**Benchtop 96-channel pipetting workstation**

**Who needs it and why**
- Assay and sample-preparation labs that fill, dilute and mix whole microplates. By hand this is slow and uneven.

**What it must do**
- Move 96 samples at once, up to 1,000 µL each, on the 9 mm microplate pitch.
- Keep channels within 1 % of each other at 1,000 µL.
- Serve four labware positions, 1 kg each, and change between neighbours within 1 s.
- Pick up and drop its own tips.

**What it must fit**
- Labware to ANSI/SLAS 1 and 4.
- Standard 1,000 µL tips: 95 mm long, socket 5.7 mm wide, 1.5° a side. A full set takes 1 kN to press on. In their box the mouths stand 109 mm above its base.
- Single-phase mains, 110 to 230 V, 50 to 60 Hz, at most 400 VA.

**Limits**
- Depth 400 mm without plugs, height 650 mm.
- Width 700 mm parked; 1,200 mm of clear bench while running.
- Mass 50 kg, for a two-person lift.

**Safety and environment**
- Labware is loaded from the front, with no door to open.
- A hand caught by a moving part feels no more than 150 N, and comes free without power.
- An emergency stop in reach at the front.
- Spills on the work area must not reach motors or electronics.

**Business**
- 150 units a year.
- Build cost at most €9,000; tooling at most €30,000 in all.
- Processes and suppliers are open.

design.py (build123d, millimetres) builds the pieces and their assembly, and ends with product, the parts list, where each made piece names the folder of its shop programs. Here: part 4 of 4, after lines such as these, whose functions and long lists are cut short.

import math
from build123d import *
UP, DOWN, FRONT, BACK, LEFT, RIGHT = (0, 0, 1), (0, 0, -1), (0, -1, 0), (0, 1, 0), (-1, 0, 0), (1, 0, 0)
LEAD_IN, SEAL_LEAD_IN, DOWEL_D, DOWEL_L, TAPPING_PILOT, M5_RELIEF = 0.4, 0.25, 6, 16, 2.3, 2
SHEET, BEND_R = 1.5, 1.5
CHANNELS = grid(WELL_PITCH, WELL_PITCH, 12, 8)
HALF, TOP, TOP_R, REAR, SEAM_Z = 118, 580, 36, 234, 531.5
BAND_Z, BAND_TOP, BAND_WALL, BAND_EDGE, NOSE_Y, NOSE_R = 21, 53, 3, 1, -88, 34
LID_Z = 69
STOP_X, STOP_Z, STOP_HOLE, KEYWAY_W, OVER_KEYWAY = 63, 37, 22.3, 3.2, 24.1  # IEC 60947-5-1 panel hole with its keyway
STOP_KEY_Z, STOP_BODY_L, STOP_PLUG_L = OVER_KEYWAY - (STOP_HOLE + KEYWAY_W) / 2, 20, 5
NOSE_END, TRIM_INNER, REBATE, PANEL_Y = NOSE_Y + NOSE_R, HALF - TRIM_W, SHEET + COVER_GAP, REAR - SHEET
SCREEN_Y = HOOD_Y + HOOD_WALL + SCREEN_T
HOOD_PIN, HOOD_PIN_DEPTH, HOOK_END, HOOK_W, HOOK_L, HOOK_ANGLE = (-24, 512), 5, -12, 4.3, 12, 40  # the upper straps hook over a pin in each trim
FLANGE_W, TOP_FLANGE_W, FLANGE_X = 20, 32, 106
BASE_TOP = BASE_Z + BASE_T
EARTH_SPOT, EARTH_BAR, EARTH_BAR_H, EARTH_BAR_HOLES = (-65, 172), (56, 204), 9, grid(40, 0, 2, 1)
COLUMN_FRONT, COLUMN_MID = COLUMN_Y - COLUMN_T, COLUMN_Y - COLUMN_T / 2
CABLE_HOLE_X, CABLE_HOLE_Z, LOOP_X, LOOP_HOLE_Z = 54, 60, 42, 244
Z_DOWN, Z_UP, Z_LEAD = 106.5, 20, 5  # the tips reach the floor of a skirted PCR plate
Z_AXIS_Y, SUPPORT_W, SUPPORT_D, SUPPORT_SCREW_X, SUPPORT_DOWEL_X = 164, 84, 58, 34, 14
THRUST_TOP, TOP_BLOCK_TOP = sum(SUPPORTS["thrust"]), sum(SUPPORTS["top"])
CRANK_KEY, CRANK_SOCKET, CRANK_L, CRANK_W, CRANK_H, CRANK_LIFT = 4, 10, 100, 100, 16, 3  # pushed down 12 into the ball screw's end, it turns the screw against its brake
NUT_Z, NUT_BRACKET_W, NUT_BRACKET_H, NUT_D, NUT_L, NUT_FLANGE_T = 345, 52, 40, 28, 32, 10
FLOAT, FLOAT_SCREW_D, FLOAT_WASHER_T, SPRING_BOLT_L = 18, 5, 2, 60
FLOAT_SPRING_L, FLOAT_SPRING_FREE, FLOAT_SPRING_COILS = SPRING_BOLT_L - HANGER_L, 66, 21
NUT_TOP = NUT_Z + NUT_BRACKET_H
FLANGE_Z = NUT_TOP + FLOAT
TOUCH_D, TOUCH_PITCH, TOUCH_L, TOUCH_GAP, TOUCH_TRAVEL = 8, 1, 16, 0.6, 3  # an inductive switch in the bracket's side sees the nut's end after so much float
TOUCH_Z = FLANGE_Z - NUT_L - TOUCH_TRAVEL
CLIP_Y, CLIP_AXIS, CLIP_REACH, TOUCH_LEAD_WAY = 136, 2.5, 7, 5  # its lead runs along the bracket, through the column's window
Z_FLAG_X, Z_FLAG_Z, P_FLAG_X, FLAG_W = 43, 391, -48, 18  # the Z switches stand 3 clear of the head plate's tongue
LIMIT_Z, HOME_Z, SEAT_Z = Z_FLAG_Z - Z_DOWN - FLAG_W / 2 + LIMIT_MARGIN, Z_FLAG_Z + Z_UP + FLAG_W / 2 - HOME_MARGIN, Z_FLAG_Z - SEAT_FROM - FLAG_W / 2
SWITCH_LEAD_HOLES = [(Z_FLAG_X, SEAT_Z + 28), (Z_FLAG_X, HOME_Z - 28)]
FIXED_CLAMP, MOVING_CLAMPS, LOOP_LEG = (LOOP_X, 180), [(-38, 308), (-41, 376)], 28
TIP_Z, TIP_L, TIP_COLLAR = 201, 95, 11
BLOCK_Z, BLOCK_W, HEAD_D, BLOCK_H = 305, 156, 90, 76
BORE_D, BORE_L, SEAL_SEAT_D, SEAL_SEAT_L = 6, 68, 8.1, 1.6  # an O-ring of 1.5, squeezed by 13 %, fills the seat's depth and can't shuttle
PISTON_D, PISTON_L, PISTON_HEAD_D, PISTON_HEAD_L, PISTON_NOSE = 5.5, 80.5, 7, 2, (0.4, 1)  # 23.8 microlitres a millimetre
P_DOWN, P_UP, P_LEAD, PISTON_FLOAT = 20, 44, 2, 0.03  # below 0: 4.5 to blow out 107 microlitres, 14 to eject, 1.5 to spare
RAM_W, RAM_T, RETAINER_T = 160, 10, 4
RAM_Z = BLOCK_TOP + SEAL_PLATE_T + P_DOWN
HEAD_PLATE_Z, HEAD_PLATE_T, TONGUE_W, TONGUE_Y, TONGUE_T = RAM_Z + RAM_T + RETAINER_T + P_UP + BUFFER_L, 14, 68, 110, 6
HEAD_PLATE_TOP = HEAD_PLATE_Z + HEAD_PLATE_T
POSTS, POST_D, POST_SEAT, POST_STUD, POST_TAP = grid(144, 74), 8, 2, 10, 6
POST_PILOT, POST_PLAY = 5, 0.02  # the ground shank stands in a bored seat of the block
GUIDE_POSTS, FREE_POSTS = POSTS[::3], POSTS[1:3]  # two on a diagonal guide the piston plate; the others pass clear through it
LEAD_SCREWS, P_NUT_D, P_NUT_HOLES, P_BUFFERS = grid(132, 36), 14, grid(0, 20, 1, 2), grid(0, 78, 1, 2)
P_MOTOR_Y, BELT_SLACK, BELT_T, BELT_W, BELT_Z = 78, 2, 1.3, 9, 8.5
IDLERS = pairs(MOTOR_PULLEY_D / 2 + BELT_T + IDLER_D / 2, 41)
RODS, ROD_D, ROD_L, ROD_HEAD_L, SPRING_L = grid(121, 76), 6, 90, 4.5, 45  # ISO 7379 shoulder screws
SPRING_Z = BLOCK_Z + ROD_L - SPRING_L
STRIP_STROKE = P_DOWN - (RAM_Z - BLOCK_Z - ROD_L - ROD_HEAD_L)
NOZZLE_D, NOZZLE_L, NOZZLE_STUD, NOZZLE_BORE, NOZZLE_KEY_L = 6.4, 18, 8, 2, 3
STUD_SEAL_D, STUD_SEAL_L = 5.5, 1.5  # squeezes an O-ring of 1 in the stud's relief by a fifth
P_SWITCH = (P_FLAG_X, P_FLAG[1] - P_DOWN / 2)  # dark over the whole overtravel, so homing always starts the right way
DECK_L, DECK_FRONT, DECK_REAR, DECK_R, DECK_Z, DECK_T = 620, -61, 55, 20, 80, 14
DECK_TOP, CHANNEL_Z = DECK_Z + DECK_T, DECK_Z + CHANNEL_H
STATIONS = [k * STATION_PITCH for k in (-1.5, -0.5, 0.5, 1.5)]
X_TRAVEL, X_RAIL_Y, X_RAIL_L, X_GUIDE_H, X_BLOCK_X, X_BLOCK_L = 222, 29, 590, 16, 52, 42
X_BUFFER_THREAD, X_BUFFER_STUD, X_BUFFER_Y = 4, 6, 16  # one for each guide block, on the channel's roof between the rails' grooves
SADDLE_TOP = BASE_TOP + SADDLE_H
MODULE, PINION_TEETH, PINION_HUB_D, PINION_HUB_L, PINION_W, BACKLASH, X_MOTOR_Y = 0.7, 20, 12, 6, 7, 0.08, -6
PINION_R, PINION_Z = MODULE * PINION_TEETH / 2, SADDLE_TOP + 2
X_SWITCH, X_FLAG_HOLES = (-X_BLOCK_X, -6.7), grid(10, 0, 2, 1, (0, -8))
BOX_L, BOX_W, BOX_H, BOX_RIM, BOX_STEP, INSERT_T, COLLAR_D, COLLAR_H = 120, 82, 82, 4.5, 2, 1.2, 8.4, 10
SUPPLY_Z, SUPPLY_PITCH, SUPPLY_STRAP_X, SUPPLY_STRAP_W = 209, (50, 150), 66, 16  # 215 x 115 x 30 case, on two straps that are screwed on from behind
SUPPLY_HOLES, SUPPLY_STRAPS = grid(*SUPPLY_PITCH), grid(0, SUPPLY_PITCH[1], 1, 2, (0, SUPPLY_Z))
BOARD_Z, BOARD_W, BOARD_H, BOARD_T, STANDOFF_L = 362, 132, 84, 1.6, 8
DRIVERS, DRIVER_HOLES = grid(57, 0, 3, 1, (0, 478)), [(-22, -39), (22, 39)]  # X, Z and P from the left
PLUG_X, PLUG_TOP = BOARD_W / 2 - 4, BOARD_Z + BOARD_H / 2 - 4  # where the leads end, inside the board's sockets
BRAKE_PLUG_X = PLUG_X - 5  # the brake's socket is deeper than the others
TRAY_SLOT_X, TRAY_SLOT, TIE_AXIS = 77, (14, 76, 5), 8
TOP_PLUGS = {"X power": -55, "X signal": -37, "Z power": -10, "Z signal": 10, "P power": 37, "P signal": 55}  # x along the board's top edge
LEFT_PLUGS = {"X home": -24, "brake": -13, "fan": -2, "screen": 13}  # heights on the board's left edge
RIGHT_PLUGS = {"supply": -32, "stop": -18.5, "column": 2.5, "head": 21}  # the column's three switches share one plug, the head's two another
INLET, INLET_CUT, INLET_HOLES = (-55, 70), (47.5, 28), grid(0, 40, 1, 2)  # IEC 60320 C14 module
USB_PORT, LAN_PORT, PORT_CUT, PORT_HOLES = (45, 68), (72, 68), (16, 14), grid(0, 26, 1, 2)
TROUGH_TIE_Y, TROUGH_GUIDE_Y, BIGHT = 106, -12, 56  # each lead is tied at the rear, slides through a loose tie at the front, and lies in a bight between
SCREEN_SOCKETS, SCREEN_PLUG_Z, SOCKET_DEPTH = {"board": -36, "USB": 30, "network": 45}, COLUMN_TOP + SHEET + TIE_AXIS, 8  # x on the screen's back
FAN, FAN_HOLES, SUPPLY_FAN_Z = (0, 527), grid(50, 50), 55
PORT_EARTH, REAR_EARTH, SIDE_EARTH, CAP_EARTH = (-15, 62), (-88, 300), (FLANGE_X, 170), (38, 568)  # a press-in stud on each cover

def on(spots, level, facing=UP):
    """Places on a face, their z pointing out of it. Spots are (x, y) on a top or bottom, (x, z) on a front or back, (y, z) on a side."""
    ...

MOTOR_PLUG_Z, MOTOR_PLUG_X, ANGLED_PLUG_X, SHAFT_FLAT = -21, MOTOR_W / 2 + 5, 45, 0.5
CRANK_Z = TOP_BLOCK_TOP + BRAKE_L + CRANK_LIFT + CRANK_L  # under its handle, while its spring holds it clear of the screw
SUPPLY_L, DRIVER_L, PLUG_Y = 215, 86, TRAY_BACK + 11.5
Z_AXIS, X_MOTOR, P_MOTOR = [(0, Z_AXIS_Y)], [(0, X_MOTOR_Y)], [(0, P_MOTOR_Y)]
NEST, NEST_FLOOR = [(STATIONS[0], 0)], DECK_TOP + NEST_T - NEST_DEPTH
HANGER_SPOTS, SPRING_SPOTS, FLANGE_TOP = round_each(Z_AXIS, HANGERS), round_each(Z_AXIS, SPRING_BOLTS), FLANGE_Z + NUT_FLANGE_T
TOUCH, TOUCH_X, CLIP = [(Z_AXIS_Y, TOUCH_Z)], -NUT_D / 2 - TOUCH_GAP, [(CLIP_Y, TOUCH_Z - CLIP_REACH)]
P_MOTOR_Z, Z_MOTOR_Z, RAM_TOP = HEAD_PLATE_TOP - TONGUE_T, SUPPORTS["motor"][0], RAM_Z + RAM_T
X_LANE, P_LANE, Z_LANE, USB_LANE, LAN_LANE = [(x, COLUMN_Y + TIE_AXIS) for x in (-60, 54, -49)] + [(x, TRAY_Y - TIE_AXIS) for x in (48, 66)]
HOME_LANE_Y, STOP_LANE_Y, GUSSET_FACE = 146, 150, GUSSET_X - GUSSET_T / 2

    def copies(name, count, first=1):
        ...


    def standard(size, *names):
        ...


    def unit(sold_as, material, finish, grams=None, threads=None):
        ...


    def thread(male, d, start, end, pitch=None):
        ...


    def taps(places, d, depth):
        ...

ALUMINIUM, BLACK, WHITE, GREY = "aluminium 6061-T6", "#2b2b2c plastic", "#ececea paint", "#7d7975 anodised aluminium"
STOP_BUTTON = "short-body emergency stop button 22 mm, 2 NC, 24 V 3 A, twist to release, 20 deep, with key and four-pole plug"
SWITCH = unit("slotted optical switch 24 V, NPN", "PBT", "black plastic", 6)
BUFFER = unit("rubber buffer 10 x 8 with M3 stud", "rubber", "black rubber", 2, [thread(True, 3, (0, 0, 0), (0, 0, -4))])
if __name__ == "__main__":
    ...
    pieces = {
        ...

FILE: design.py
        "Tip box": unit("rack for 96 tips of 1000 microlitres, ANSI/SLAS 1 footprint", "PP", BLACK, 75),
        "Tip insert": unit("refill tray for 96 tips of 1000 microlitres", "PP", "#74b59a plastic", 40),
        "X switch": SWITCH, "Z switch": SWITCH, "P switch": SWITCH, "Z buffer": BUFFER, "P buffer": BUFFER,
        "Touch switch": unit("inductive proximity switch M8 x 1, 16 long, flush, range 1.5, 24 V, NPN, normally closed", "stainless steel", "stainless steel", 6,
                             [thread(True, TOUCH_D, (0, 0, 0), (0, 0, TOUCH_L), TOUCH_PITCH)]),
        "Touch nut": unit("thin nut M8 x 1", "brass", "nickel", 3, [thread(False, TOUCH_D, (0, 0, 0), (0, 0, 4), TOUCH_PITCH)]),
        "X buffer": unit("stop pin 10 x 8, steel core 6 in a urethane sleeve, M4 x 6 stud", "steel", "black rubber", 4, [thread(True, X_BUFFER_THREAD, (0, 0, 0), (0, 0, -X_BUFFER_STUD))]),  # it is struck from the side
        "Lid post": unit("hexagon spacer M3 x 27, male and female", "steel", "zinc steel", 5, [thread(True, 3, (0, 0, 0), (0, 0, -6)), *taps(on([(0, 0)], LID_Z - BASE_TOP), 3, 7)]),
        "Cable clamp": unit("cushioned cable clamp 10, two screws", "PA6", "black plastic", 3),
        "Cable clip": unit("P-clip for a lead of 2.5 to 3, M3", "PA6", "black plastic", 0.3),
        "Cable tie": unit("self-adhesive tie mount 13 x 13 with cable tie", "PA6", "white plastic", 1),
        "Grommet": unit("grommet strip for 1.5 sheet, 172 long", "rubber", "black rubber", 2),
        "Earth bar": unit("earth bar 50 x 8 x 9, five screw terminals", "brass", "brass", 30),
        "Fan screw": unit("self-tapping fan screw 5 x 10", "steel", "zinc steel", 1.5, [thread(True, 5, (0, 0, 0), (0, 0, -10), -1.8)]),
        "Stop button": unit(STOP_BUTTON, "PA6", "#d9d9de plastic", 25, [thread(True, 22, (0, 0, -BAND_WALL), (0, 0, -STOP_BODY_L), 1)]),
        "Stop knob": unit(STOP_BUTTON, "PA6", "#e00b0b plastic", 10),
        "Stop nut": unit("panel nut M22 x 1", "PA6", "black plastic", 2, [thread(False, 22, (0, 0, -BAND_WALL), (0, 0, -BAND_WALL - 5), 1)]),
        "Screen": unit("touchscreen panel computer 10.5 inch, 24 V 15 W, RS-485, USB, Ethernet", "glass", "#3b4268 plastic", 850),
        "Supply": unit("enclosed power supply 100-240 V to 24 V 350 W with fan", "aluminium", "aluminium", 760, taps(on(SUPPLY_HOLES, 0, FRONT), 4, 6)),
        "Driver": unit("closed-loop stepper driver 24 V 5 A, step and direction, with two torque limits and an input that chooses between them", "aluminium", "black paint", 130),
        "Mains inlet": unit("mains inlet IEC C14 250 V 6 A with two-pole switch, 5 A fuse and filter", "PA6", "black plastic", 70),
        "USB socket": unit("panel coupler USB A", "PA6", "black plastic", 10, taps(on(PORT_HOLES, 0, BACK), 3, 5)),
        "Network socket": unit("panel coupler RJ45", "PA6", "black plastic", 10, taps(on(PORT_HOLES, 0, BACK), 3, 5)),
        "Fan": unit("fan 60 x 10, 24 V 2 W", "PBT", "black plastic", 30),
        "Toothed washer": unit("toothed lock washer DIN 6797 A, M4", "steel", "zinc steel"),
        "Earth lug": unit("ring terminal M4, 1.5 mm2", "copper", "tin", 1),

        **standard("FOOT 30x1", "Foot pad"),
        **standard("ISO2338 6x16", "Base dowel", "Support dowel", "Nut dowel", "Carriage dowel"),
        **standard("ISO2338 4x8", "Nest dowel", "Seal plate dowel", "Hood pin"),
        **standard("ISO4762 M8x25", "Frame bolt", "Outrigger bolt"),
        **standard("ISO4762 M6x30", "Head bracket bolt"),
        **standard("ISO4762 M6x25", "Gusset bolt", "Support bolt", "Lower head bolt", "Saddle bolt"),
        **standard("ISO4762 M6x20", "Nut bracket bolt", "Upper head bolt"),
        **standard("ISO4762 M4x25", "Trim screw"),
        **standard("ISO4762 M4x20", "Z rail screw"),
        **standard("ISO4762 M4x16", "Z motor screw", "Earth bar screw"),
        **standard("ISO4762 M4x12", "Brake screw", "Z block screw", "Post screw"),
        **standard("ISO4762 M4x10", "P motor screw"),
        **standard("ISO4762 M3x20", "X block screw"),
        **standard("ISO4762 M3x10", "Lead nut screw", "X rail screw"),
        **standard("ISO4762 M3x8", "Rack screw", "Ledge screw"),
        "Stand screw": {"bought": "ISO4762 M2.5x6", "finish": "blackened steel"},
        **standard("ISO7380 M4x8", "Band screw", "Stay screw", "Sill screw", "Panel top screw", "Port panel screw", "Rear screw", "Tray screw", "Trough screw", "Earth screw"),
        **standard("ISO7380 M4x6", "Supply screw", "Supply strap screw"),
        **standard("ISO7380 M3x8", "Column fitting screw", "P switch screw", "Clamp screw", "X switch screw", "Wall screw", "Strap screw", "Trim stay screw"),
        **standard("ISO7380 M3x6", "Shield screw", "Z flag screw", "P flag screw", "Clip screw", "Lid screw", "Board screw", "Driver screw", "Inlet screw", "Socket screw"),
        **standard("ISO7380 M3x5", "X flag screw"),
        **standard("ISO10642 M4x12", "Nest screw"),
        **standard("ISO10642 M4x16", "Thrust cap screw"),
        **standard("ISO10642 M4x8", "X motor screw"),
        **standard("ISO10642 M3x25", "Link screw"),
        **standard("ISO10642 M3x10", "Seal plate screw", "Retainer screw"),
        # The set screws, the shoulder screws, and all screws of motors, rails, blocks, nuts, posts and the thrust cap, go in with medium thread locker.
        **standard("ISO4026 M4x10", "Coupling screw"),
        **standard("ISO4026 M3x6", "Pulley screw"),
        **standard("ISO4026 M3x5", "Brake hub screw"),
        **standard("ISO4026 M3x4", "Motor hub screw"),
        **standard("ISO4026 M3x3", "Pinion screw"),
        **standard("TAPPING 2.9x9.5", "Hood screw"),
        **standard("ISO7040 M6", "Pulley nut"),
        **standard("ISO4032 M4", "Earth nut"),
        **standard("STUD M4x10", "Earth stud"),
        **standard("STANDOFF M3x8", "Standoff"),
        **standard("CLINCH M4", "Cover nut", "Supply nut"),
        **standard("CLINCH M3", "Tray nut", "Inlet nut", "Link nut"),
    }
    pieces["Nozzle"]["threads"] = [thread(True, 5, (0, 0, M5_RELIEF), (0, 0, NOZZLE_STUD))]
    pieces["Post"]["threads"] = [thread(True, 5, (0, 0, -M5_RELIEF), (0, 0, -POST_STUD))]
    pieces["Cylinder block"]["threads"] = taps(on(CHANNELS, STUD_SEAL_L, DOWN), 5, BLOCK_H - BORE_L - STUD_SEAL_L) + taps(on(POSTS, BLOCK_H - POST_PILOT), 5, POST_STUD + 2)

    # The seals' squeeze, each channel's volume and the float of the pistons' heads rest on these
    tolerances = {
        "Cylinder block": {"general": "ISO 2768-mK", "features": [
            {"at": [x + d / 2, y, z], "size": "H7", "ra": 0.8} for d, z in ((SEAL_SEAT_D, BLOCK_H - SEAL_SEAT_L / 2), (STUD_SEAL_D, STUD_SEAL_L / 2)) for x, y in CHANNELS]},
        "Piston plate": {"general": "ISO 2768-mK", "datums": [[0, 0, RAM_T], *[[x, y, RAM_T / 2] for x, y in GUIDE_POSTS]], "features": [
            {"at": [x + PISTON_HEAD_D / 2, y, RAM_T - PISTON_HEAD_L - PISTON_FLOAT], "place": 0.02} for x, y in CHANNELS]},
        "Piston": {"general": "ISO 2768-mK", "datums": [[0, 0, 0], [PISTON_D / 2, 0, -PISTON_L / 2]], "features": [
            {"at": [PISTON_D / 2, 0, -PISTON_L / 2], "size": "h6", "ra": 0.4}, {"at": [(PISTON_D + PISTON_HEAD_D) / 4, 0, -PISTON_HEAD_L], "place": 0.005}]},
    }

    def course(body, radius, *corners):
        """Points and headings of a cable that runs straight from corner to corner, and round each corner on that radius."""
        corners = [Vector(c) for c in corners]
        ways = [(b - a).normalized() for a, b in zip(corners, corners[1:])]
        points = [(corners[0], ways[0])]
        for corner, before, after in zip(corners[1:], ways, ways[1:]):
            back = radius * math.tan(math.radians(before.get_angle(after)) / 2)
            points += [(corner - before * back, before), (corner + after * back, after)]
        points.append((corners[-1], ways[-1]))
        kept = [(p, way) for k, (p, way) in enumerate(points) if k == 0 or (p - points[k - 1][0]).length > 0.5]
        return [[body, [round(v, 2) for v in p], [round(v, 3) for v in way]] for p, way in kept]

    def cable(d, colour, *corners):
        return {"d": d, "finish": f"{colour} plastic", "through": course("frame", 3.1 * d, *corners)}

    def from_board(plug, lane_y, up=0, x=PLUG_X):
        """Out of a plug on the board's side, so far above its middle, through the tray's slot, and forward to a lane behind the column."""
        side, z = -1 if plug in LEFT_PLUGS else 1, BOARD_Z + (LEFT_PLUGS | RIGHT_PLUGS)[plug] + up
        return [(side * x, PLUG_Y, z), (side * TRAY_SLOT_X, PLUG_Y, z), (side * TRAY_SLOT_X, lane_y, z)]

    def over_tray(driver, z, x, y):
        """Out of a driver's motor plug, over the tray's top edge, to a lane behind the column."""
        start = DRIVERS[driver]
        return [(start[0], PLUG_Y, start[1] + DRIVER_L / 2), (start[0], PLUG_Y, z), (x, y, z)]

    def to_head(d, colour, y, out, fixed, moving):
        """From the frame through the hanging loop, so far out from its middle, to the head. The loop's bend, which rolls up and down by half the head's travel, stays with the frame"""
        (x0, z0), (x1, z1) = (FIXED_CLAMP[0] + out, FIXED_CLAMP[1]), (MOVING_CLAMPS[0][0] - out, MOVING_CLAMPS[0][1])
        r, clamped = (x0 - x1) / 2, [(x1, y, z1 - 8), (x1, y, z1 + 18)]
        loop = [["frame", [x0, y, z0 - LOOP_LEG], DOWN], ["frame", [x0 - r, y, z0 - LOOP_LEG - r], LEFT], ["frame", [x1, y, z0 - LOOP_LEG], UP]]
        return {"d": d, "finish": f"{colour} plastic", "through": course("frame", 3.1 * d, *fixed, (x0, y, z0 - 8)) + loop + course("head", 3.1 * d, *clamped, *moving)}

    def head_lead(out, *moving):
        """A switch's lead, from its half of the head's plug."""
        lane, z = 144 - out, LOOP_HOLE_Z - 6
        return to_head(2.5, "grey", 104, out, [*from_board("head", lane, math.copysign(3, out)), (TRAY_SLOT_X, lane, z), (LOOP_X + out, lane, z), (LOOP_X + out, 104, z)], moving)

    TERMINALS, INLET_SIDE, PLUG_Z = SUPPLY_Z - SUPPLY_L / 2, INLET[0] + 23.5, {"X": SADDLE_TOP + MOTOR_PLUG_Z, "Z": Z_MOTOR_Z + MOTOR_PLUG_Z, "P": P_MOTOR_Z + MOTOR_PLUG_Z}
    (_, SEAT_LEAD_Z), (_, HOME_LEAD_Z), LIMIT_LEAD_Z, LEAD_Y = *SWITCH_LEAD_HOLES, LOOP_HOLE_Z + 11, COLUMN_FRONT - 2
    FAN_PLUG_Z, WAY_Z, LUG_Y = BOARD_Z + LEFT_PLUGS["fan"], BASE_TOP + EARTH_BAR_H / 2, PANEL_Y - SHEET - 2
    (P_RISER_X, P_RISER_Z), STOP_REAR, TOUCH_LEAD_X = MOVING_CLAMPS[1], NOSE_Y + STOP_BODY_L + STOP_PLUG_L, -NUT_BRACKET_W / 2 - CLIP_AXIS

    def bond(way, *corners):
        """From a cover's earth lug to a terminal of the earth bar."""
        x = EARTH_BAR[0] + 6 * way
        return cable(2.5, "#9bbf30", *corners, (x, corners[-1][1], WAY_Z), (x, EARTH_BAR[1] + 4, WAY_Z))

    def to_screen(socket, lane, turn_y, leaves, returns):
        """From the top of a lane along the trough to the screen's back. Its bight there is a service loop: the hood is drawn 90 forward before it is unplugged."""
        x = SCREEN_SOCKETS[socket]
        far = x - math.copysign(BIGHT, x)
        return [(*spot, SCREEN_PLUG_Z) for spot in (lane, (x, turn_y), (x, leaves), (far, leaves), (far, returns), (x, returns), (x, SCREEN_Y - SOCKET_DEPTH))]

    # Rails: mains 110-230 V, 4 A, from the fused and switched inlet to the supply; 24 V, 14.6 A from the supply to the motion board's 10 A fuse;
    #   24 V, fused 2 A, for screen, fan, switches and relay coils; 5 V, 0.5 A from the board's converter to its logic;
    #   24 V switched, 8.4 A, through a pre-charge resistor with its relay and two stop relays in series, then a 5 A fuse for each driver and 0.5 A for the brake.
    # X motor and encoder: Driver-1, where its lead is plugged. Z motor and encoder: Driver-2. P motor and encoder: Driver-3, through the loop. Each has one hybrid cable.
    # Each driver has a power pair and a step, direction, enable and alarm cable from the board.
    # Z force: the head goes down at 50 mm/s and meets a hand with 95 N at most: 40 of weight, 10 of drag, 45 to stop its own 10.6 kg. After 3 of float the touch
    #   switch opens, and gates on the board, not the controller, drop both relays and close the brake: within 0.1 s, so 10 of the float are left.
    #   The head then lies on the hand with 55 N, and the hand lifts it off with no power and no button. A broken lead stops the drives likewise.
    #   The gates let the nut go on only upward, or to seat tips at 5 mm/s: for that the seating switch must be dark and the controller must ask. The same line
    #   raises Driver-2's limit from 0.4 N m to the full torque. The controller reads that line and both switches back, and so tries them at each pick-up.
    # Z brake (0.3 A): a transistor on the board, behind the relays, and a plug that fits no other socket. The controller reads the coil's voltage, and so finds it missing or stuck on.
    # Fan (0.1 A): the board's 24 V.
    # X home, Z limit, seating, Z home, P home and touch switches: one three-core lead each to an input of the board; the last two through the loop.
    # Stop button: each of its two closed contacts has its own twin lead and feeds the coil of one relay; either relay cuts the drivers and lets the brake close.
    #   The controller reads both loops and the rail behind each relay, drops enable, and closes the relays again only on a command, after trying each alone.
    # Screen: 24 V ahead of the relays and RS-485 from the board; USB and network to the port panel's sockets.
    # Earth: from the inlet to the base plate's earth screw and to the supply; from the earth bar on the base plate a lead to each of the five white covers.
    cables = [
        *[cable(2.5, colour, (INLET_SIDE, y, INLET[1]), (x, y, INLET[1]), (x, y, TERMINALS)) for colour, x, y in (("brown", -20, 206), ("blue", -10, 211))],
        cable(2.5, "#9bbf30", (INLET[0], REAR - 42, INLET[1]), (INLET[0], 182, INLET[1]), (-38, EARTH_SPOT[1], 56), (-38, EARTH_SPOT[1], BASE_TOP + 2), (EARTH_SPOT[0] + 14, EARTH_SPOT[1], BASE_TOP + 2)),
        cable(2.5, "#9bbf30", (INLET_SIDE, 202, INLET[1] - 8), (0, 202, INLET[1] - 8), (0, 202, TERMINALS)),
        bond(0, (PORT_EARTH[0] + 14, PANEL_Y - 2, PORT_EARTH[1]), (10, PANEL_Y - 2, PORT_EARTH[1]), (10, PANEL_Y - 2, WAY_Z)),
        *[bond(way, (side * FLANGE_X, LUG_Y, SIDE_EARTH[1] - 14), (side * FLANGE_X, LUG_Y, 142), (side * 94, 222, 126), (side * 94, 222, WAY_Z)) for side, way in ((-1, -2), (1, 1))],
        bond(2, (CAP_EARTH[0], LUG_Y, CAP_EARTH[1] - 14), (CAP_EARTH[0], LUG_Y, 542), (80, 224, 518), (80, 224, 110), (88, 217, 90), (88, 217, WAY_Z)),
        bond(-1, (REAR_EARTH[0], PANEL_Y - 2, REAR_EARTH[1] - 14), (REAR_EARTH[0], PANEL_Y - 2, 270), (REAR_EARTH[0], 226, 250), (REAR_EARTH[0], 226, WAY_Z)),
        *[cable(3.2, colour, (x, y, TERMINALS), (x, y, 90), (82, y, 90), (82, y, BOARD_Z + RIGHT_PLUGS["supply"] + v), (PLUG_X, y, BOARD_Z + RIGHT_PLUGS["supply"] + v))
          for colour, x, y, v in (("red", 30, PLUG_Y + 2, 2.5), ("black", 40, PLUG_Y - 2, -2.5))],
        *[cable(d, colour, (TOP_PLUGS[f"{axis} {kind}"], PLUG_Y, PLUG_TOP), (TOP_PLUGS[f"{axis} {kind}"], PLUG_Y, 411), (x + u, PLUG_Y, 428), (x + u, PLUG_Y, z - DRIVER_L / 2))
          for axis, (x, z) in zip("XZP", DRIVERS) for kind, d, colour, u in (("power", 4, "red", -10), ("signal", 3.5, "grey", 10))],
        cable(6, "black", *over_tray(0, 553, *X_LANE), (*X_LANE, 57), (X_LANE[0], 96, 57), (0, 80, PLUG_Z["X"]), (0, X_MOTOR_Y + MOTOR_PLUG_X, PLUG_Z["X"])),
        cable(6, "black", *over_tray(1, 546, *Z_LANE), (*Z_LANE, 195), (-56, Z_AXIS_Y, 155), (-56, Z_AXIS_Y, PLUG_Z["Z"]), (-MOTOR_PLUG_X, Z_AXIS_Y, PLUG_Z["Z"])),
        to_head(6, "black", 99.5, 0, [*over_tray(2, 546, *P_LANE), (*P_LANE, 302), (LOOP_X, 156, 280), (LOOP_X, 156, LOOP_HOLE_Z + 3), (LOOP_X, 99.5, LOOP_HOLE_Z + 3)],
                [(P_RISER_X, 99.5, P_RISER_Z - 18), (P_RISER_X, 99.5, 410), (P_RISER_X, P_MOTOR_Y, 437), (P_RISER_X, P_MOTOR_Y, PLUG_Z["P"] - 5)]),
        head_lead(1.4, (P_RISER_X, 104, P_RISER_Z - 18), (P_RISER_X, 104, 395), (-32.3, 104, 409), (-32.3, 104, 429), (-32.3, 69.5, 429), (P_FLAG_X, 69.5, 429), (P_FLAG_X, 71.4, P_SWITCH[1] + 13)),
        head_lead(-1.4, (TOUCH_LEAD_X, 104, 345), *[(x, y, TOUCH_Z) for x, y in ((TOUCH_LEAD_X, 104), (TOUCH_LEAD_X, 143), (-39, 153), (-39, Z_AXIS_Y), (TOUCH_X - TOUCH_L, Z_AXIS_Y))]),
        cable(2.5, "grey", *from_board("column", 180, -6), (66, 146, 325), (66, 146, LIMIT_LEAD_Z), *[(Z_FLAG_X, y, LIMIT_LEAD_Z) for y in (146, LEAD_Y)], (Z_FLAG_X, LEAD_Y, LIMIT_Z - 13)),
        cable(2.5, "grey", *from_board("column", 166), *[(Z_FLAG_X, y, SEAT_LEAD_Z) for y in (150, LEAD_Y)], (Z_FLAG_X, LEAD_Y, SEAT_Z + 13)),
        cable(2.5, "grey", *from_board("column", 172, 6), *[(Z_FLAG_X, y, HOME_LEAD_Z) for y in (150, LEAD_Y)], (Z_FLAG_X, LEAD_Y, HOME_Z - 13)),
        cable(2.5, "grey", *from_board("X home", HOME_LANE_Y), (-TRAY_SLOT_X, HOME_LANE_Y, 110), (-50, 152, 85), (-50, 152, 64), (-50, 100, 64), (-83, 84, 52), (-83, X_SWITCH[1], 52),
              (*X_SWITCH, 52), (*X_SWITCH, SADDLE_TOP)),
        *[cable(2.5, "yellow", *[Vector(p) + (0, -u, u) for p in (*from_board("stop", STOP_LANE_Y), (TRAY_SLOT_X, STOP_LANE_Y, 110), (CABLE_HOLE_X, STOP_LANE_Y, 85), (CABLE_HOLE_X, STOP_LANE_Y, 57))],
                (CABLE_HOLE_X, 100, 57 + u), (82, 84, 52 + u), (82, STOP_REAR + 8.5, 56 + u), (STOP_X - u, STOP_REAR + 8.5, 56 + u), (STOP_X - u, STOP_REAR + 8.5, STOP_Z), (STOP_X - u, STOP_REAR, STOP_Z))
          for u in (-1.4, 1.4)],
        *[cable(1.8, colour, *[Vector(p) + (0, u, u) for p in from_board("brake", 178, x=BRAKE_PLUG_X)], (-TRAY_SLOT_X, 178 + u, TOP_BLOCK_TOP + 13), (-50, Z_AXIS_Y + u, TOP_BLOCK_TOP + 13), (-24, Z_AXIS_Y + u, TOP_BLOCK_TOP + 13))
          for colour, u in (("orange", -1.1), ("white", 1.1))],
        *[cable(1.5, colour, (-PLUG_X, PLUG_Y, FAN_PLUG_Z + u), (-74 - u, PLUG_Y, FAN_PLUG_Z + u), (-74 - u, 227 - u, FAN_PLUG_Z + u), (-74 - u, 227 - u, FAN[1] + u), (-30, 227 - u, FAN[1] + u))
          for colour, u in (("red", -1), ("black", 1))],
        cable(3.4, "grey", *from_board("screen", 186), *to_screen("board", (-TRAY_SLOT_X, 186), 186, 85, 63)),
        *[cable(4, colour, (x, PANEL_Y - 22, z), (x, lane[1], z), (*lane, 125), *to_screen(socket, lane, *turns))
          for colour, (x, z), lane, socket, turns in (("black", USB_PORT, USB_LANE, "USB", (150, 50, 14)), ("blue", LAN_PORT, LAN_LANE, "network", (158, 45, 19)))],
    ]

    def put(names, way=None, travel=30, **more):
        return {"put": [names] if isinstance(names, str) else names} | ({"from": way, "travel": travel} if way else {}) | more

    def group(name, *steps):
        return {"group": name, "steps": list(steps)}

    def each(name, count, host, how):
        return [[copy, host, how] for copy in copies(name, count)]

    def paired(name, other, count, how):
        return [[a, b, how] for a, b in zip(copies(name, count), copies(other, count))]

    def earth_point(k):
        return [put(f"Earth stud-{k}", BACK), put(f"Earth lug-{k + 1}", FRONT), put(f"Toothed washer-{k + 1}", FRONT), put(f"Earth nut-{k}", FRONT)]

    def side_panel(name, first, stud, way):
        return [group(name, put(f"{name}-1"), put(copies("Cover nut", 5, first), FRONT, 10), *earth_point(stud)), put(f"@{name}", way, 60)]

    def link_with_nuts(k, way):
        return group(f"brow link {k}", put(f"Brow link-{k}"), put(copies("Link nut", 2, 2 * k - 1), way, 10))

    def nozzle_with_rings(k):
        return group(f"nozzle {k}", put(f"Nozzle-{k}"), put(f"Stud seal-{k}", UP, 10), put(f"Nozzle seal-{k}", DOWN, 10))

    def lead_screw_body(k):
        return [f"Lead screw-{k}", f"Screw pulley-{k}", f"Pulley screw-{k}", f"Pulley nut-{k}", f"P inner ring-{k}", f"P inner ring-{k + 4}", f"Disc spring-{k}", f"Disc spring-{k + 4}"]

    N, OUT_FRONT = len(CHANNELS), [[0, 0, 9], [0, -130, 0]]
    UNHOOKED = [0, -HOOK_L * math.cos(math.radians(HOOK_ANGLE)), HOOK_L * math.sin(math.radians(HOOK_ANGLE))]
    order = [
        group("column", put("Column-1"), put(copies("Base dowel", 2), DOWN)),
        put("Base plate-1"), put(copies("Base dowel", 2, 3), UP), put("@column", UP), put(copies("Gusset", 2), UP, 500),
        put(copies("Frame bolt", 8), DOWN), put(copies("Gusset bolt", 10), FRONT), put("Earth lug-1", UP), put("Toothed washer-1", UP), put("Earth screw-1", UP),
        put("Earth bar-1", UP), put(copies("Earth bar screw", 2), UP), put(copies("Cable tie", 7), BACK), put(copies("Cable tie", 2, 8), RIGHT, 8), put(copies("Cable tie", 2, 10), LEFT, 8),
        put(copies("Z rail", 2), FRONT), put(copies("Z rail screw", 12), FRONT), put(copies("Z block", 4), UP, 240),
        put([*copies("Z switch", 3), "Cable clamp-1"], FRONT), put(copies("Column fitting screw", 8), FRONT),
        group("top block", put("Top block-1"), put(["Support dowel-2", "Support dowel-4"], FRONT)),
        group("thrust bearing", put("Thrust block-1"), put(["Support dowel-1", "Support dowel-3"], FRONT),
              put(["Thrust outer ring-1", "Thrust inner ring-1"], UP), put(["Thrust outer ring-2", "Thrust inner ring-2"], UP),
              put("Thrust cap-1", UP), put(copies("Thrust cap screw", 4), UP)),
        group("nut bracket", put("Nut bracket-1"), put("Z buffer-1", DOWN), put("Z buffer-2", UP), put(copies("Nut dowel", 2), FRONT), put("Cable clip-1", LEFT), put("Clip screw-1", LEFT)),
        group("Z motor", put("Z motor plate-1"), put(["Z motor-1", "Z rotor-1"], DOWN), put(copies("Z motor screw", 4), UP)),
        group("Z drive", put(["Ball screw-1", "Ball nut-1"]), put("@nut bracket", DOWN, 230), put([*copies("Float washer", 2), *copies("Float spring", 2)], UP), put(copies("Hanger", 2), UP, 45),
              put(copies("Float washer", 2, 3), UP), put(copies("Spring bolt", 2), UP, 75), put("Touch switch-1", LEFT), put("Touch nut-1", LEFT), put("@thrust bearing", DOWN, 60),
              put("Spacer-1", DOWN, 40), put("Locknut-1", DOWN), put("Coupling-1", DOWN), put("Coupling screw-2", RIGHT), put("@Z motor", DOWN), put("Coupling screw-1", RIGHT),
              put("@top block", UP, 55), put(["Top outer ring-1", "Top inner ring-1"], UP, 45), put(["Brake-1", "Brake disc-1"], UP, 40), put(copies("Brake screw", 4), UP), put("Brake hub screw-1", RIGHT)),
        put("@Z drive", BACK, 170), put(copies("Support bolt", 6), FRONT),
        group("carriage", put("Carriage-1"), put(["Long flag-1", *copies("Cable clamp", 2, 2)], BACK), put([*copies("Z flag screw", 2), *copies("Clamp screw", 4)], BACK),
              put(["P switch-1", "Shield-1", *copies("Carriage dowel", 2)], FRONT), put([*copies("P switch screw", 2), *copies("Shield screw", 3)], FRONT)),
        put("@carriage", FRONT, 40), put([*copies("Z block screw", 16), *copies("Nut bracket bolt", 4)], FRONT),
        put(copies("Head bracket", 2), FRONT), put(copies("Head bracket bolt", 4), FRONT, 40),
        link_with_nuts(1, RIGHT), link_with_nuts(2, LEFT),
        group("trim", put("Wall-1"), put("Left trim-1", LEFT), put(copies("Wall screw", 3), RIGHT, 15), put("Right trim-1", RIGHT), put(copies("Wall screw", 3, 4), LEFT, 15),
              put("Brow-1", UP), put(["@brow link 1", "Hood pin-1"], RIGHT), put(["@brow link 2", "Hood pin-2"], LEFT), put(copies("Link screw", 2), LEFT), put(copies("Link screw", 2, 3), RIGHT),
              put([*copies("Lower stay", 2), *copies("Upper stay", 2)], BACK), put(copies("Trim stay screw", 4), BACK)),
        put("@trim", FRONT, 230), put(copies("Stay screw", 4), LEFT), put(copies("Stay screw", 4, 5), RIGHT), put(["Nose-1", *copies("Lid post", 4)], UP), put(copies("Trim screw", 6), DOWN),
        group("lid", put("Base lid-1"), put("Lid gasket-1", DOWN)), put("@lid", path=[[0, 0, 10], [0, -170, 0]]), put(copies("Lid screw", 4), UP),
        group("band", put("Band-1"), put(["Stop button-1", "Stop knob-1"], FRONT, 40), put("Stop nut-1", BACK, 40)),
        put("@band", FRONT, 50), put(copies("Band screw", 3), DOWN), put(copies("Outrigger", 2), DOWN), put(copies("Outrigger bolt", 4), DOWN), put(copies("Foot pad", 4), DOWN),
        group("X motor", put(["X motor-1", "X rotor-1"]), put("Pinion-1", UP), put("Pinion screw-1", RIGHT)),
        group("saddle", put("Saddle-1"), put("@X motor", DOWN, 50), put(copies("X motor screw", 4), UP), put("X switch-1", UP), put(copies("X switch screw", 2), UP)),
        group("deck", put("Deck-1"), put([*copies("Stop pin", 12), *copies("Ledge", 6), *copies("Nest dowel", 2)], UP), put(copies("Ledge screw", 12), DOWN), put(copies("Ledge pad", 6), UP),
              put("Nest-1", UP), put([*copies("Nest screw", 4), *copies("Cone pin", 8)], UP), put([*copies("X rail", 2), "Rack-1", "Short flag-1"], DOWN),
              put([*copies("X rail screw", 30), *copies("Rack screw", 6), *copies("X flag screw", 2)], DOWN), put(copies("X block", 4), RIGHT, 400), put(copies("X buffer", 4), DOWN),
              put("@saddle", DOWN), put(copies("X block screw", 16), DOWN, 40)),
        put("@deck", path=[[0, 0, 55], [0, -200, 0]]), put(copies("Saddle bolt", 4), DOWN),  # the leads of its motor and switch go ahead, under the lid and through the column
        group("piston plate", put("Piston plate-1"), put(copies("Post bush", 2), UP), put("Wide flag-1", BACK), put(copies("P flag screw", 2), BACK),
              put([*copies("Lead screw", 4), *copies("Lead nut", 4)], UP), put(copies("Lead nut screw", 8), UP)),
        group("head plate", put("Head plate-1"), put([*copies("P outer ring", 4), *copies("P inner ring", 4)], DOWN), put([*copies("P outer ring", 4, 5), *copies("P inner ring", 4, 5)], UP),
              put(copies("P buffer", 2), DOWN), put(["P motor-1", "P rotor-1"], DOWN), put(copies("P motor screw", 4), UP), put("Motor pulley-1", UP), put("Motor hub screw-1", RIGHT),
              put([*copies("Idler stud", 2), *copies("Idler", 2)], UP)),
        *[nozzle_with_rings(k) for k in range(1, N + 1)],
        group("head", put("Cylinder block-1"), put(copies("Rod bush", 4), DOWN), put([f"@nozzle {k}" for k in range(1, N + 1)], DOWN), put([*copies("Piston seal", N), *copies("Seal plate dowel", 2)], UP, 10),
              put("Seal plate-1", UP), put(copies("Seal plate screw", 8), UP), put("Stripper plate-1", DOWN), put(copies("Stripper spring", 4), UP), put(copies("Push rod", 4), UP, 110),
              put(copies("Post", 4), UP), put("@piston plate", UP, 90), put(copies("Piston", N), UP, 85), put("Retainer-1", UP, 110), put(copies("Retainer screw", 8), UP),
              put("@head plate", UP, 110), put(copies("Post screw", 4), UP), put(copies("Disc spring", 4), UP), put(copies("Disc spring", 4, 5), UP), put(copies("Screw pulley", 4), UP),
              put(copies("Pulley nut", 4), UP), put(copies("Pulley screw", 4), RIGHT, 10), put("Belt-1", in_place="wound")),
        put("@head", FRONT, 180), put(copies("Lower head bolt", 2), path=[[0, 0, -60], [0, -180, 0]]), put("Head shim-1", LEFT, 20), put("Head shim-2", RIGHT, 20), put(copies("Upper head bolt", 2), UP),
        group("trough", put("Trough-1"), put(copies("Cable tie", 6, 16), UP)), put("@trough", BACK, 250), put(copies("Trough screw", 2), UP),
        group("supply", put("Supply-1"), put(copies("Supply strap", 2), FRONT), put(copies("Supply screw", 4), FRONT)),
        group("tray", put("Tray-1"), put([*copies("Standoff", 6), *copies("Tray nut", 6), *copies("Supply nut", 4), *copies("Cable tie", 4, 12)], FRONT), put(copies("Grommet", 2), BACK, 10),
              put(["@supply", "Motion board-1", *copies("Driver", 3)], BACK), put([*copies("Supply strap screw", 4), *copies("Board screw", 6), *copies("Driver screw", 6)], BACK)),
        put("@tray", BACK, 50), put(copies("Tray screw", 6), BACK),  # the motors' cables are tied to the column before it, the USB and network leads to the tray itself
        *side_panel("Left panel", 1, 2, LEFT), *side_panel("Right panel", 6, 3, RIGHT), put(copies("Sill screw", 6), DOWN), put(copies("Panel top screw", 4), UP),
        group("top cap", put("Top cap-1"), put("Crank guide-1", UP), put(copies("Cap tab", 2), DOWN, 60), put(copies("Cover nut", 2, 11), FRONT, 10), *earth_point(4)), put("@top cap", BACK, 260),
        put("Crank spring-1", UP), put("Crank-1", UP, 130),
        group("port panel", put("Port panel-1"), *earth_point(1), put([*copies("Inlet nut", 2), "USB socket-1", "Network socket-1"], FRONT), put("Mains inlet-1", BACK, 50),
              put([*copies("Inlet screw", 2), *copies("Socket screw", 4)], BACK)),
        put("@port panel", BACK, 60), put(copies("Port panel screw", 4), BACK),  # all leads are now made off through the open rear
        group("rear panel", put("Rear panel-1"), *earth_point(5), put("Fan-1", FRONT), put(copies("Fan screw", 4), BACK)),
        put("@rear panel", BACK, 60), put(copies("Rear screw", 8), BACK),
        group("hood", put("Hood-1"), put("Screen-1", BACK, 130), put("Throat-1", BACK, 130), put([*copies("Lower strap", 2), *copies("Upper strap", 2)], BACK, 130), put(copies("Hood screw", 4), BACK, 130)),
        put("@hood", path=[UNHOOKED, [0, -240, 0]]), put("Strap screw-1", RIGHT, 15), put("Strap screw-2", LEFT, 15),  # two screws open the head for service
        put(copies("Tip", N), path=[[0, 0, -25], [0, -140, 0]]),
        group("stand", put("Stand end-1"), put("Stand wall-1", FRONT), put("Stand floor-1", BACK, 80), put("Stand end-2", LEFT), put("Stand wall-2", BACK),
              put(copies("Stand screw", 8), FRONT), put(copies("Stand screw", 8, 9), BACK), put("Stand top-1", UP)),
        put("@stand", path=OUT_FRONT), put("Peg block-1", path=OUT_FRONT), put("Peg block-2", path=OUT_FRONT), put(["Tip box-1", "Bin-1"], UP), put("Tip insert-1", UP),
    ]

    # To eject, P pushes 32 tips at a time (330 N), the piston seals (145 N) and the stripper's springs (80 N at most).
    bodies = {
        "frame": ["Base plate-1"],
        "deck": ["Deck-1", "Rack-1", "Short flag-1", "Nest-1", "Tip box-1", "Tip insert-1", "Stand floor-1", "Stand top-1", "Bin-1"] + [copy for name, count in (
            ("X rail", 2), ("X rail screw", 30), ("Rack screw", 6), ("X buffer", 4), ("X flag screw", 2), ("Nest dowel", 2), ("Nest screw", 4), ("Cone pin", 8), ("Stop pin", 12), ("Ledge", 6),
            ("Ledge pad", 6), ("Ledge screw", 12), ("Stand wall", 2), ("Stand end", 2), ("Stand screw", 16), ("Peg block", 2)) for copy in copies(name, count)],
        "pinion": ["X rotor-1", "Pinion-1", "Pinion screw-1"],
        "ball screw": ["Ball screw-1", "Z rotor-1", "Coupling-1", *copies("Coupling screw", 2), *copies("Thrust inner ring", 2), "Spacer-1", "Locknut-1", "Top inner ring-1", "Brake disc-1", "Brake hub screw-1"],
        "ball nut": ["Ball nut-1"],
        "head": ["Carriage-1", "Nut bracket-1", "Shield-1", "P switch-1", "Cable clamp-2", "Cable clamp-3", "Long flag-1", "Cylinder block-1", "Seal plate-1", "Head plate-1", "P motor-1", "Belt-1",
                 "Touch switch-1", "Touch nut-1", "Cable clip-1", "Clip screw-1"] + [copy for name, count in (
            ("Hanger", 2), ("Spring bolt", 2), ("Float spring", 2), ("Float washer", 4), ("Z block", 4), ("Z block screw", 16), ("Z buffer", 2), ("Nut dowel", 2), ("Nut bracket bolt", 4),
            ("Shield screw", 3), ("P switch screw", 2), ("Clamp screw", 4),
            ("Z flag screw", 2), ("Head bracket", 2), ("Head bracket bolt", 4), ("Carriage dowel", 2), ("Head shim", 2), ("Lower head bolt", 2), ("Upper head bolt", 2), ("Nozzle", N), ("Nozzle seal", N), ("Stud seal", N), ("Tip", N),
            ("Piston seal", N), ("Seal plate screw", 8), ("Seal plate dowel", 2), ("Rod bush", 4), ("Post", 4), ("Post screw", 4), ("P buffer", 2), ("P outer ring", 8), ("P motor screw", 4),
            ("Idler stud", 2)) for copy in copies(name, count)],
        "pistons": ["Piston plate-1", "Retainer-1", "Wide flag-1", *copies("Piston", N), *copies("Post bush", 2), *copies("Retainer screw", 8), *copies("Lead nut", 4), *copies("Lead nut screw", 8), *copies("P flag screw", 2)],
        "stripper": ["Stripper plate-1", *copies("Push rod", 4), *copies("Stripper spring", 4)],
        **{f"lead screw {k}": lead_screw_body(k) for k in range(1, 5)},
        "motor pulley": ["P rotor-1", "Motor pulley-1", "Motor hub screw-1"],
        **{f"idler {k}": [f"Idler-{k}"] for k in (1, 2)},
    }

    def spindle(name, body, spot, z):
        return {"name": name, "type": "hinge", "on": body, "moves": name, "at": [*spot, z], "axis": UP}

    SEATING = 1000  # newtons between head and deck that press 96 tips on
    TIPS_SEATED = NEST_FLOOR + BOX_H + BOX_RIM + INSERT_T + COLLAR_H + TIP_COLLAR - TIP_Z - TIP_L
    ONE_ML = round(1000 / (math.pi * PISTON_D ** 2 / 4), 1)
    BLOW_OUT = P_DOWN - STRIP_STROKE  # of the pistons' overtravel, before they meet the push rods

    product = {
        "name": "96-channel benchtop pipetting workstation",
        "yearly": 150,
        "pieces": pieces,
        "tolerances": tolerances,
        "bodies": bodies,
        "joins": [
            *[[pad, bar, "glue"] for pad, bar in zip(copies("Foot pad", 4), 2 * copies("Outrigger", 2))], *paired("Ledge pad", "Ledge", 6, "glue"), ["Lid gasket-1", "Base lid-1", "glue"],
            # The dowels are m6 in H7, a light drive fit, and are shut in once their joint is closed
            *[[copy, host, "press"] for copy, host in zip(copies("Base dowel", 4), 2 * ["Column-1"] + 2 * ["Base plate-1"])],
            *[[copy, host, "press"] for copy, host in zip(copies("Support dowel", 4), 2 * ["Thrust block-1", "Top block-1"])],
            *each("Nut dowel", 2, "Nut bracket-1", "press"),
            *each("Carriage dowel", 2, "Carriage-1", "press"), *each("Seal plate dowel", 2, "Cylinder block-1", "press"), *each("Nest dowel", 2, "Deck-1", "press"),
            ["Hood pin-1", "Left trim-1", "press"], ["Hood pin-2", "Right trim-1", "press"],
            *each("Rod bush", 4, "Cylinder block-1", "press"), *each("Post bush", 2, "Piston plate-1", "press"), *each("P outer ring", 8, "Head plate-1", "glue"),
            ["Top inner ring-1", "Ball screw-1", "press"],  # the posts' bushes and this k5 journal have their interference as sold, and are drawn at size
            *each("Stop pin", 12, "Deck-1", "glue"), *each("Cone pin", 8, "Nest-1", "glue"),
            *[[tie, host, "glue"] for tie, host in zip(copies("Cable tie", 21), 7 * ["Column-1"] + 2 * ["Gusset-1"] + 2 * ["Gusset-2"] + 4 * ["Tray-1"] + 6 * ["Trough-1"])],
            *[[nut, host, "press"] for nut, host in zip(copies("Link nut", 4), 2 * ["Brow link-1"] + 2 * ["Brow link-2"])], ["Screen-1", "Hood-1", "glue"],  # foam tape round the window, drawn with no thickness
            *[[nut, host, "press"] for nut, host in zip(copies("Cover nut", 12), 5 * ["Left panel-1"] + 5 * ["Right panel-1"] + 2 * ["Top cap-1"])],
            *each("Standoff", 6, "Tray-1", "press"), *each("Tray nut", 6, "Tray-1", "press"), *each("Supply nut", 4, "Tray-1", "press"), *each("Inlet nut", 2, "Port panel-1", "press"),
            *[[stud, f"{cover}-1", "press"] for stud, cover in zip(copies("Earth stud", 5), ("Port panel", "Left panel", "Right panel", "Top cap", "Rear panel"))],
            *each("Cap tab", 2, "Top cap-1", "weld"),  # spot welds
            ["Crank guide-1", "Top cap-1", "glue"], ["Crank spring-1", "Crank guide-1", "rests"], ["Crank-1", "Crank spring-1", "rests"],
            ["Tip box-1", "Nest-1", "rests"], ["Tip insert-1", "Tip box-1", "rests"], ["Bin-1", "Deck-1", "rests"], *each("Peg block", 2, "Deck-1", "rests"),
            *each("Stand wall", 2, "Deck-1", "rests"), *[["Stand top-1", wall, "rests"] for wall in copies("Stand wall", 2)],
        ],

        "joints": [
            {"name": "X", "type": "slide", "on": "frame", "moves": "deck", "at": [0, 0, CHANNEL_Z], "axis": RIGHT, "range": [-X_TRAVEL, X_TRAVEL]},
            {"name": "Z", "type": "slide", "on": "frame", "moves": "ball nut", "at": [0, Z_AXIS_Y, FLANGE_Z], "axis": UP, "range": [-Z_DOWN, Z_UP], "after": {"X": -STATIONS[3]}},  # with the head hanging; its buffer lets the nut go lower by the float
            {"name": "float", "type": "slide", "on": "ball nut", "moves": "head", "at": [0, Z_AXIS_Y, NUT_TOP], "axis": UP, "range": [0, FLOAT]},  # the rails guide the head in both
            {"name": "P", "type": "slide", "on": "head", "moves": "pistons", "at": [0, 0, RAM_Z], "axis": UP, "range": [-P_DOWN, P_UP]},  # below 0 it blows out, then pushes the tips off
            {"name": "ejector", "type": "slide", "on": "head", "moves": "stripper", "at": [0, 0, BLOCK_Z], "axis": UP, "range": [-STRIP_STROKE, 0]},
            spindle("pinion", "frame", X_MOTOR[0], PINION_Z), spindle("ball screw", "frame", Z_AXIS[0], THRUST_TOP), spindle("motor pulley", "head", P_MOTOR[0], HEAD_PLATE_TOP),
            *[spindle(f"lead screw {k}", "head", spot, HEAD_PLATE_Z) for k, spot in enumerate(LEAD_SCREWS, 1)],
            *[spindle(f"idler {k}", "head", spot, HEAD_PLATE_TOP + BELT_Z) for k, spot in enumerate(IDLERS, 1)],
        ],
        "stops": [
            {"joint": "X", "at": X_TRAVEL, "between": ["X buffer-2", "X block-2"]}, {"joint": "X", "at": -X_TRAVEL, "between": ["X buffer-4", "X block-4"]},
            {"joint": "Z", "at": -Z_DOWN, "between": ["Z buffer-1", "Column-1"]}, {"joint": "Z", "at": Z_UP, "between": ["Z buffer-2", "Column-1"]},
            {"joint": "float", "at": 0, "between": ["Float washer-1", "Ball nut-1"]}, {"joint": "float", "at": FLOAT, "between": ["Nut bracket-1", "Ball nut-1"]},
            {"joint": "P", "at": -P_DOWN, "between": ["Piston plate-1", "Seal plate-1"]}, {"joint": "P", "at": P_UP, "between": ["Retainer-1", "P buffer-1"]},
            {"joint": "ejector", "at": 0, "between": ["Stripper plate-1", "Cylinder block-1"]},
        ],
        "couples": [
            {"follows": "pinion", "drive": "X", "ratio": -math.degrees(1 / PINION_R), "between": ["Pinion-1", "Rack-1"]},
            {"follows": "ball screw", "drive": "Z", "ratio": -360 / Z_LEAD, "between": ["Ball screw-1", "Ball nut-1"], "unit": True},
            *[{"follows": f"lead screw {k}", "drive": "P", "ratio": -360 / P_LEAD, "between": [f"Lead screw-{k}", f"Lead nut-{k}"], "unit": True} for k in range(1, 5)],
            {"follows": "motor pulley", "drive": "lead screw 1", "between": ["Motor pulley-1", "Screw pulley-1"], "belt": "Belt-1"},
            *[{"follows": f"idler {k}", "drive": "lead screw 1", "between": [f"Idler-{k}", "Screw pulley-1"], "belt": "Belt-1", "crossed": True} for k in (1, 2)],
        ],
        "followers": [{"joint": "ejector", "between": ["Push rod-1", "Piston plate-1"], "toward": 1}],  # all four rods bear alike
        "springs": [{"copy": f"Stripper spring-{k}", "from": ["head", [x, y, SPRING_Z]], "to": ["stripper", [x, y, SPRING_Z + SPRING_L]]} for k, (x, y) in enumerate(RODS, 1)]
                   + [{"copy": f"Float spring-{k}", "from": ["ball nut", [x, y, FLANGE_TOP]], "to": ["head", [x, y, FLANGE_TOP + FLOAT_SPRING_L]]} for k, (x, y) in enumerate(SPRING_SPOTS, 1)],
        "drives": [
            {"joint": "X", "by": ["X motor-1", "X rotor-1"], "rated": 57, "peak": 77, "speed": 165},  # 0.6 N m on a pitch radius of 7; for a hand's sake the driver holds it to 0.14 N m, which is 20 N
            {"joint": "Z", "by": ["Z motor-1", "Z rotor-1"], "rated": 1500, "peak": 2250, "speed": 80, "brake": True},  # 2 N m on a lead of 5, to seat tips; it reaches the head only once the float has closed
            {"joint": "P", "by": ["P motor-1", "P rotor-1"], "rated": 1000, "peak": 1400, "speed": 15},  # 2:1 on a lead of 2; the driver holds the motor to 0.75 N m, which is 98 N in a belt that bears 180
        ],
        "tools": [{"on": "Cylinder block-1", "at": [0, 0, TIP_Z], "payload_kg": 0.2}, {"on": "Deck-1", "at": [0, 0, DECK_TOP], "payload_kg": 4}],
        "cables": cables,
        "order": order,
        "show": [
            {"move": {"X": -STATIONS[0]}, "seconds": 0.8}, {"move": {"Z": TIPS_SEATED}, "seconds": 0.6},
            {"move": {"Z": TIPS_SEATED - FLOAT, "float": FLOAT}, "seconds": 0.2}, {"move": {"Z": 0, "float": 0}, "seconds": 0.5},  # the float closes and seats the tips in their box
            {"move": {"X": -STATIONS[1]}, "seconds": 0.5}, {"move": {"Z": -80}, "seconds": 0.5}, {"move": {"P": ONE_ML}, "seconds": 0.7}, {"move": {"Z": 0}, "seconds": 0.5},
            {"move": {"X": -STATIONS[3]}, "seconds": 0.8}, {"move": {"Z": -60}, "seconds": 0.4}, {"move": {"P": -BLOW_OUT}, "seconds": 0.7},  # empties them into the bin
            {"move": {"Z": 0, "P": 0}, "seconds": 0.4}, {"move": {"X": 0}, "seconds": 0.5},
        ],
        "carries": [{"on": ["Deck-1"], "newtons": 40}],  # 1 kg of labware a station
        "spec": {"grams": 47000, "size": [DECK_L, None, CRANK_Z + CRANK_H], "volts": 230, "watts": 400,
                 "loads": [{"on": "Cylinder block-1", "newtons": SEATING, "way": UP, "at": [0, 0, BLOCK_Z]}, {"on": "Deck-1", "newtons": SEATING, "way": DOWN, "at": [0, 0, DECK_TOP]}]},
    }
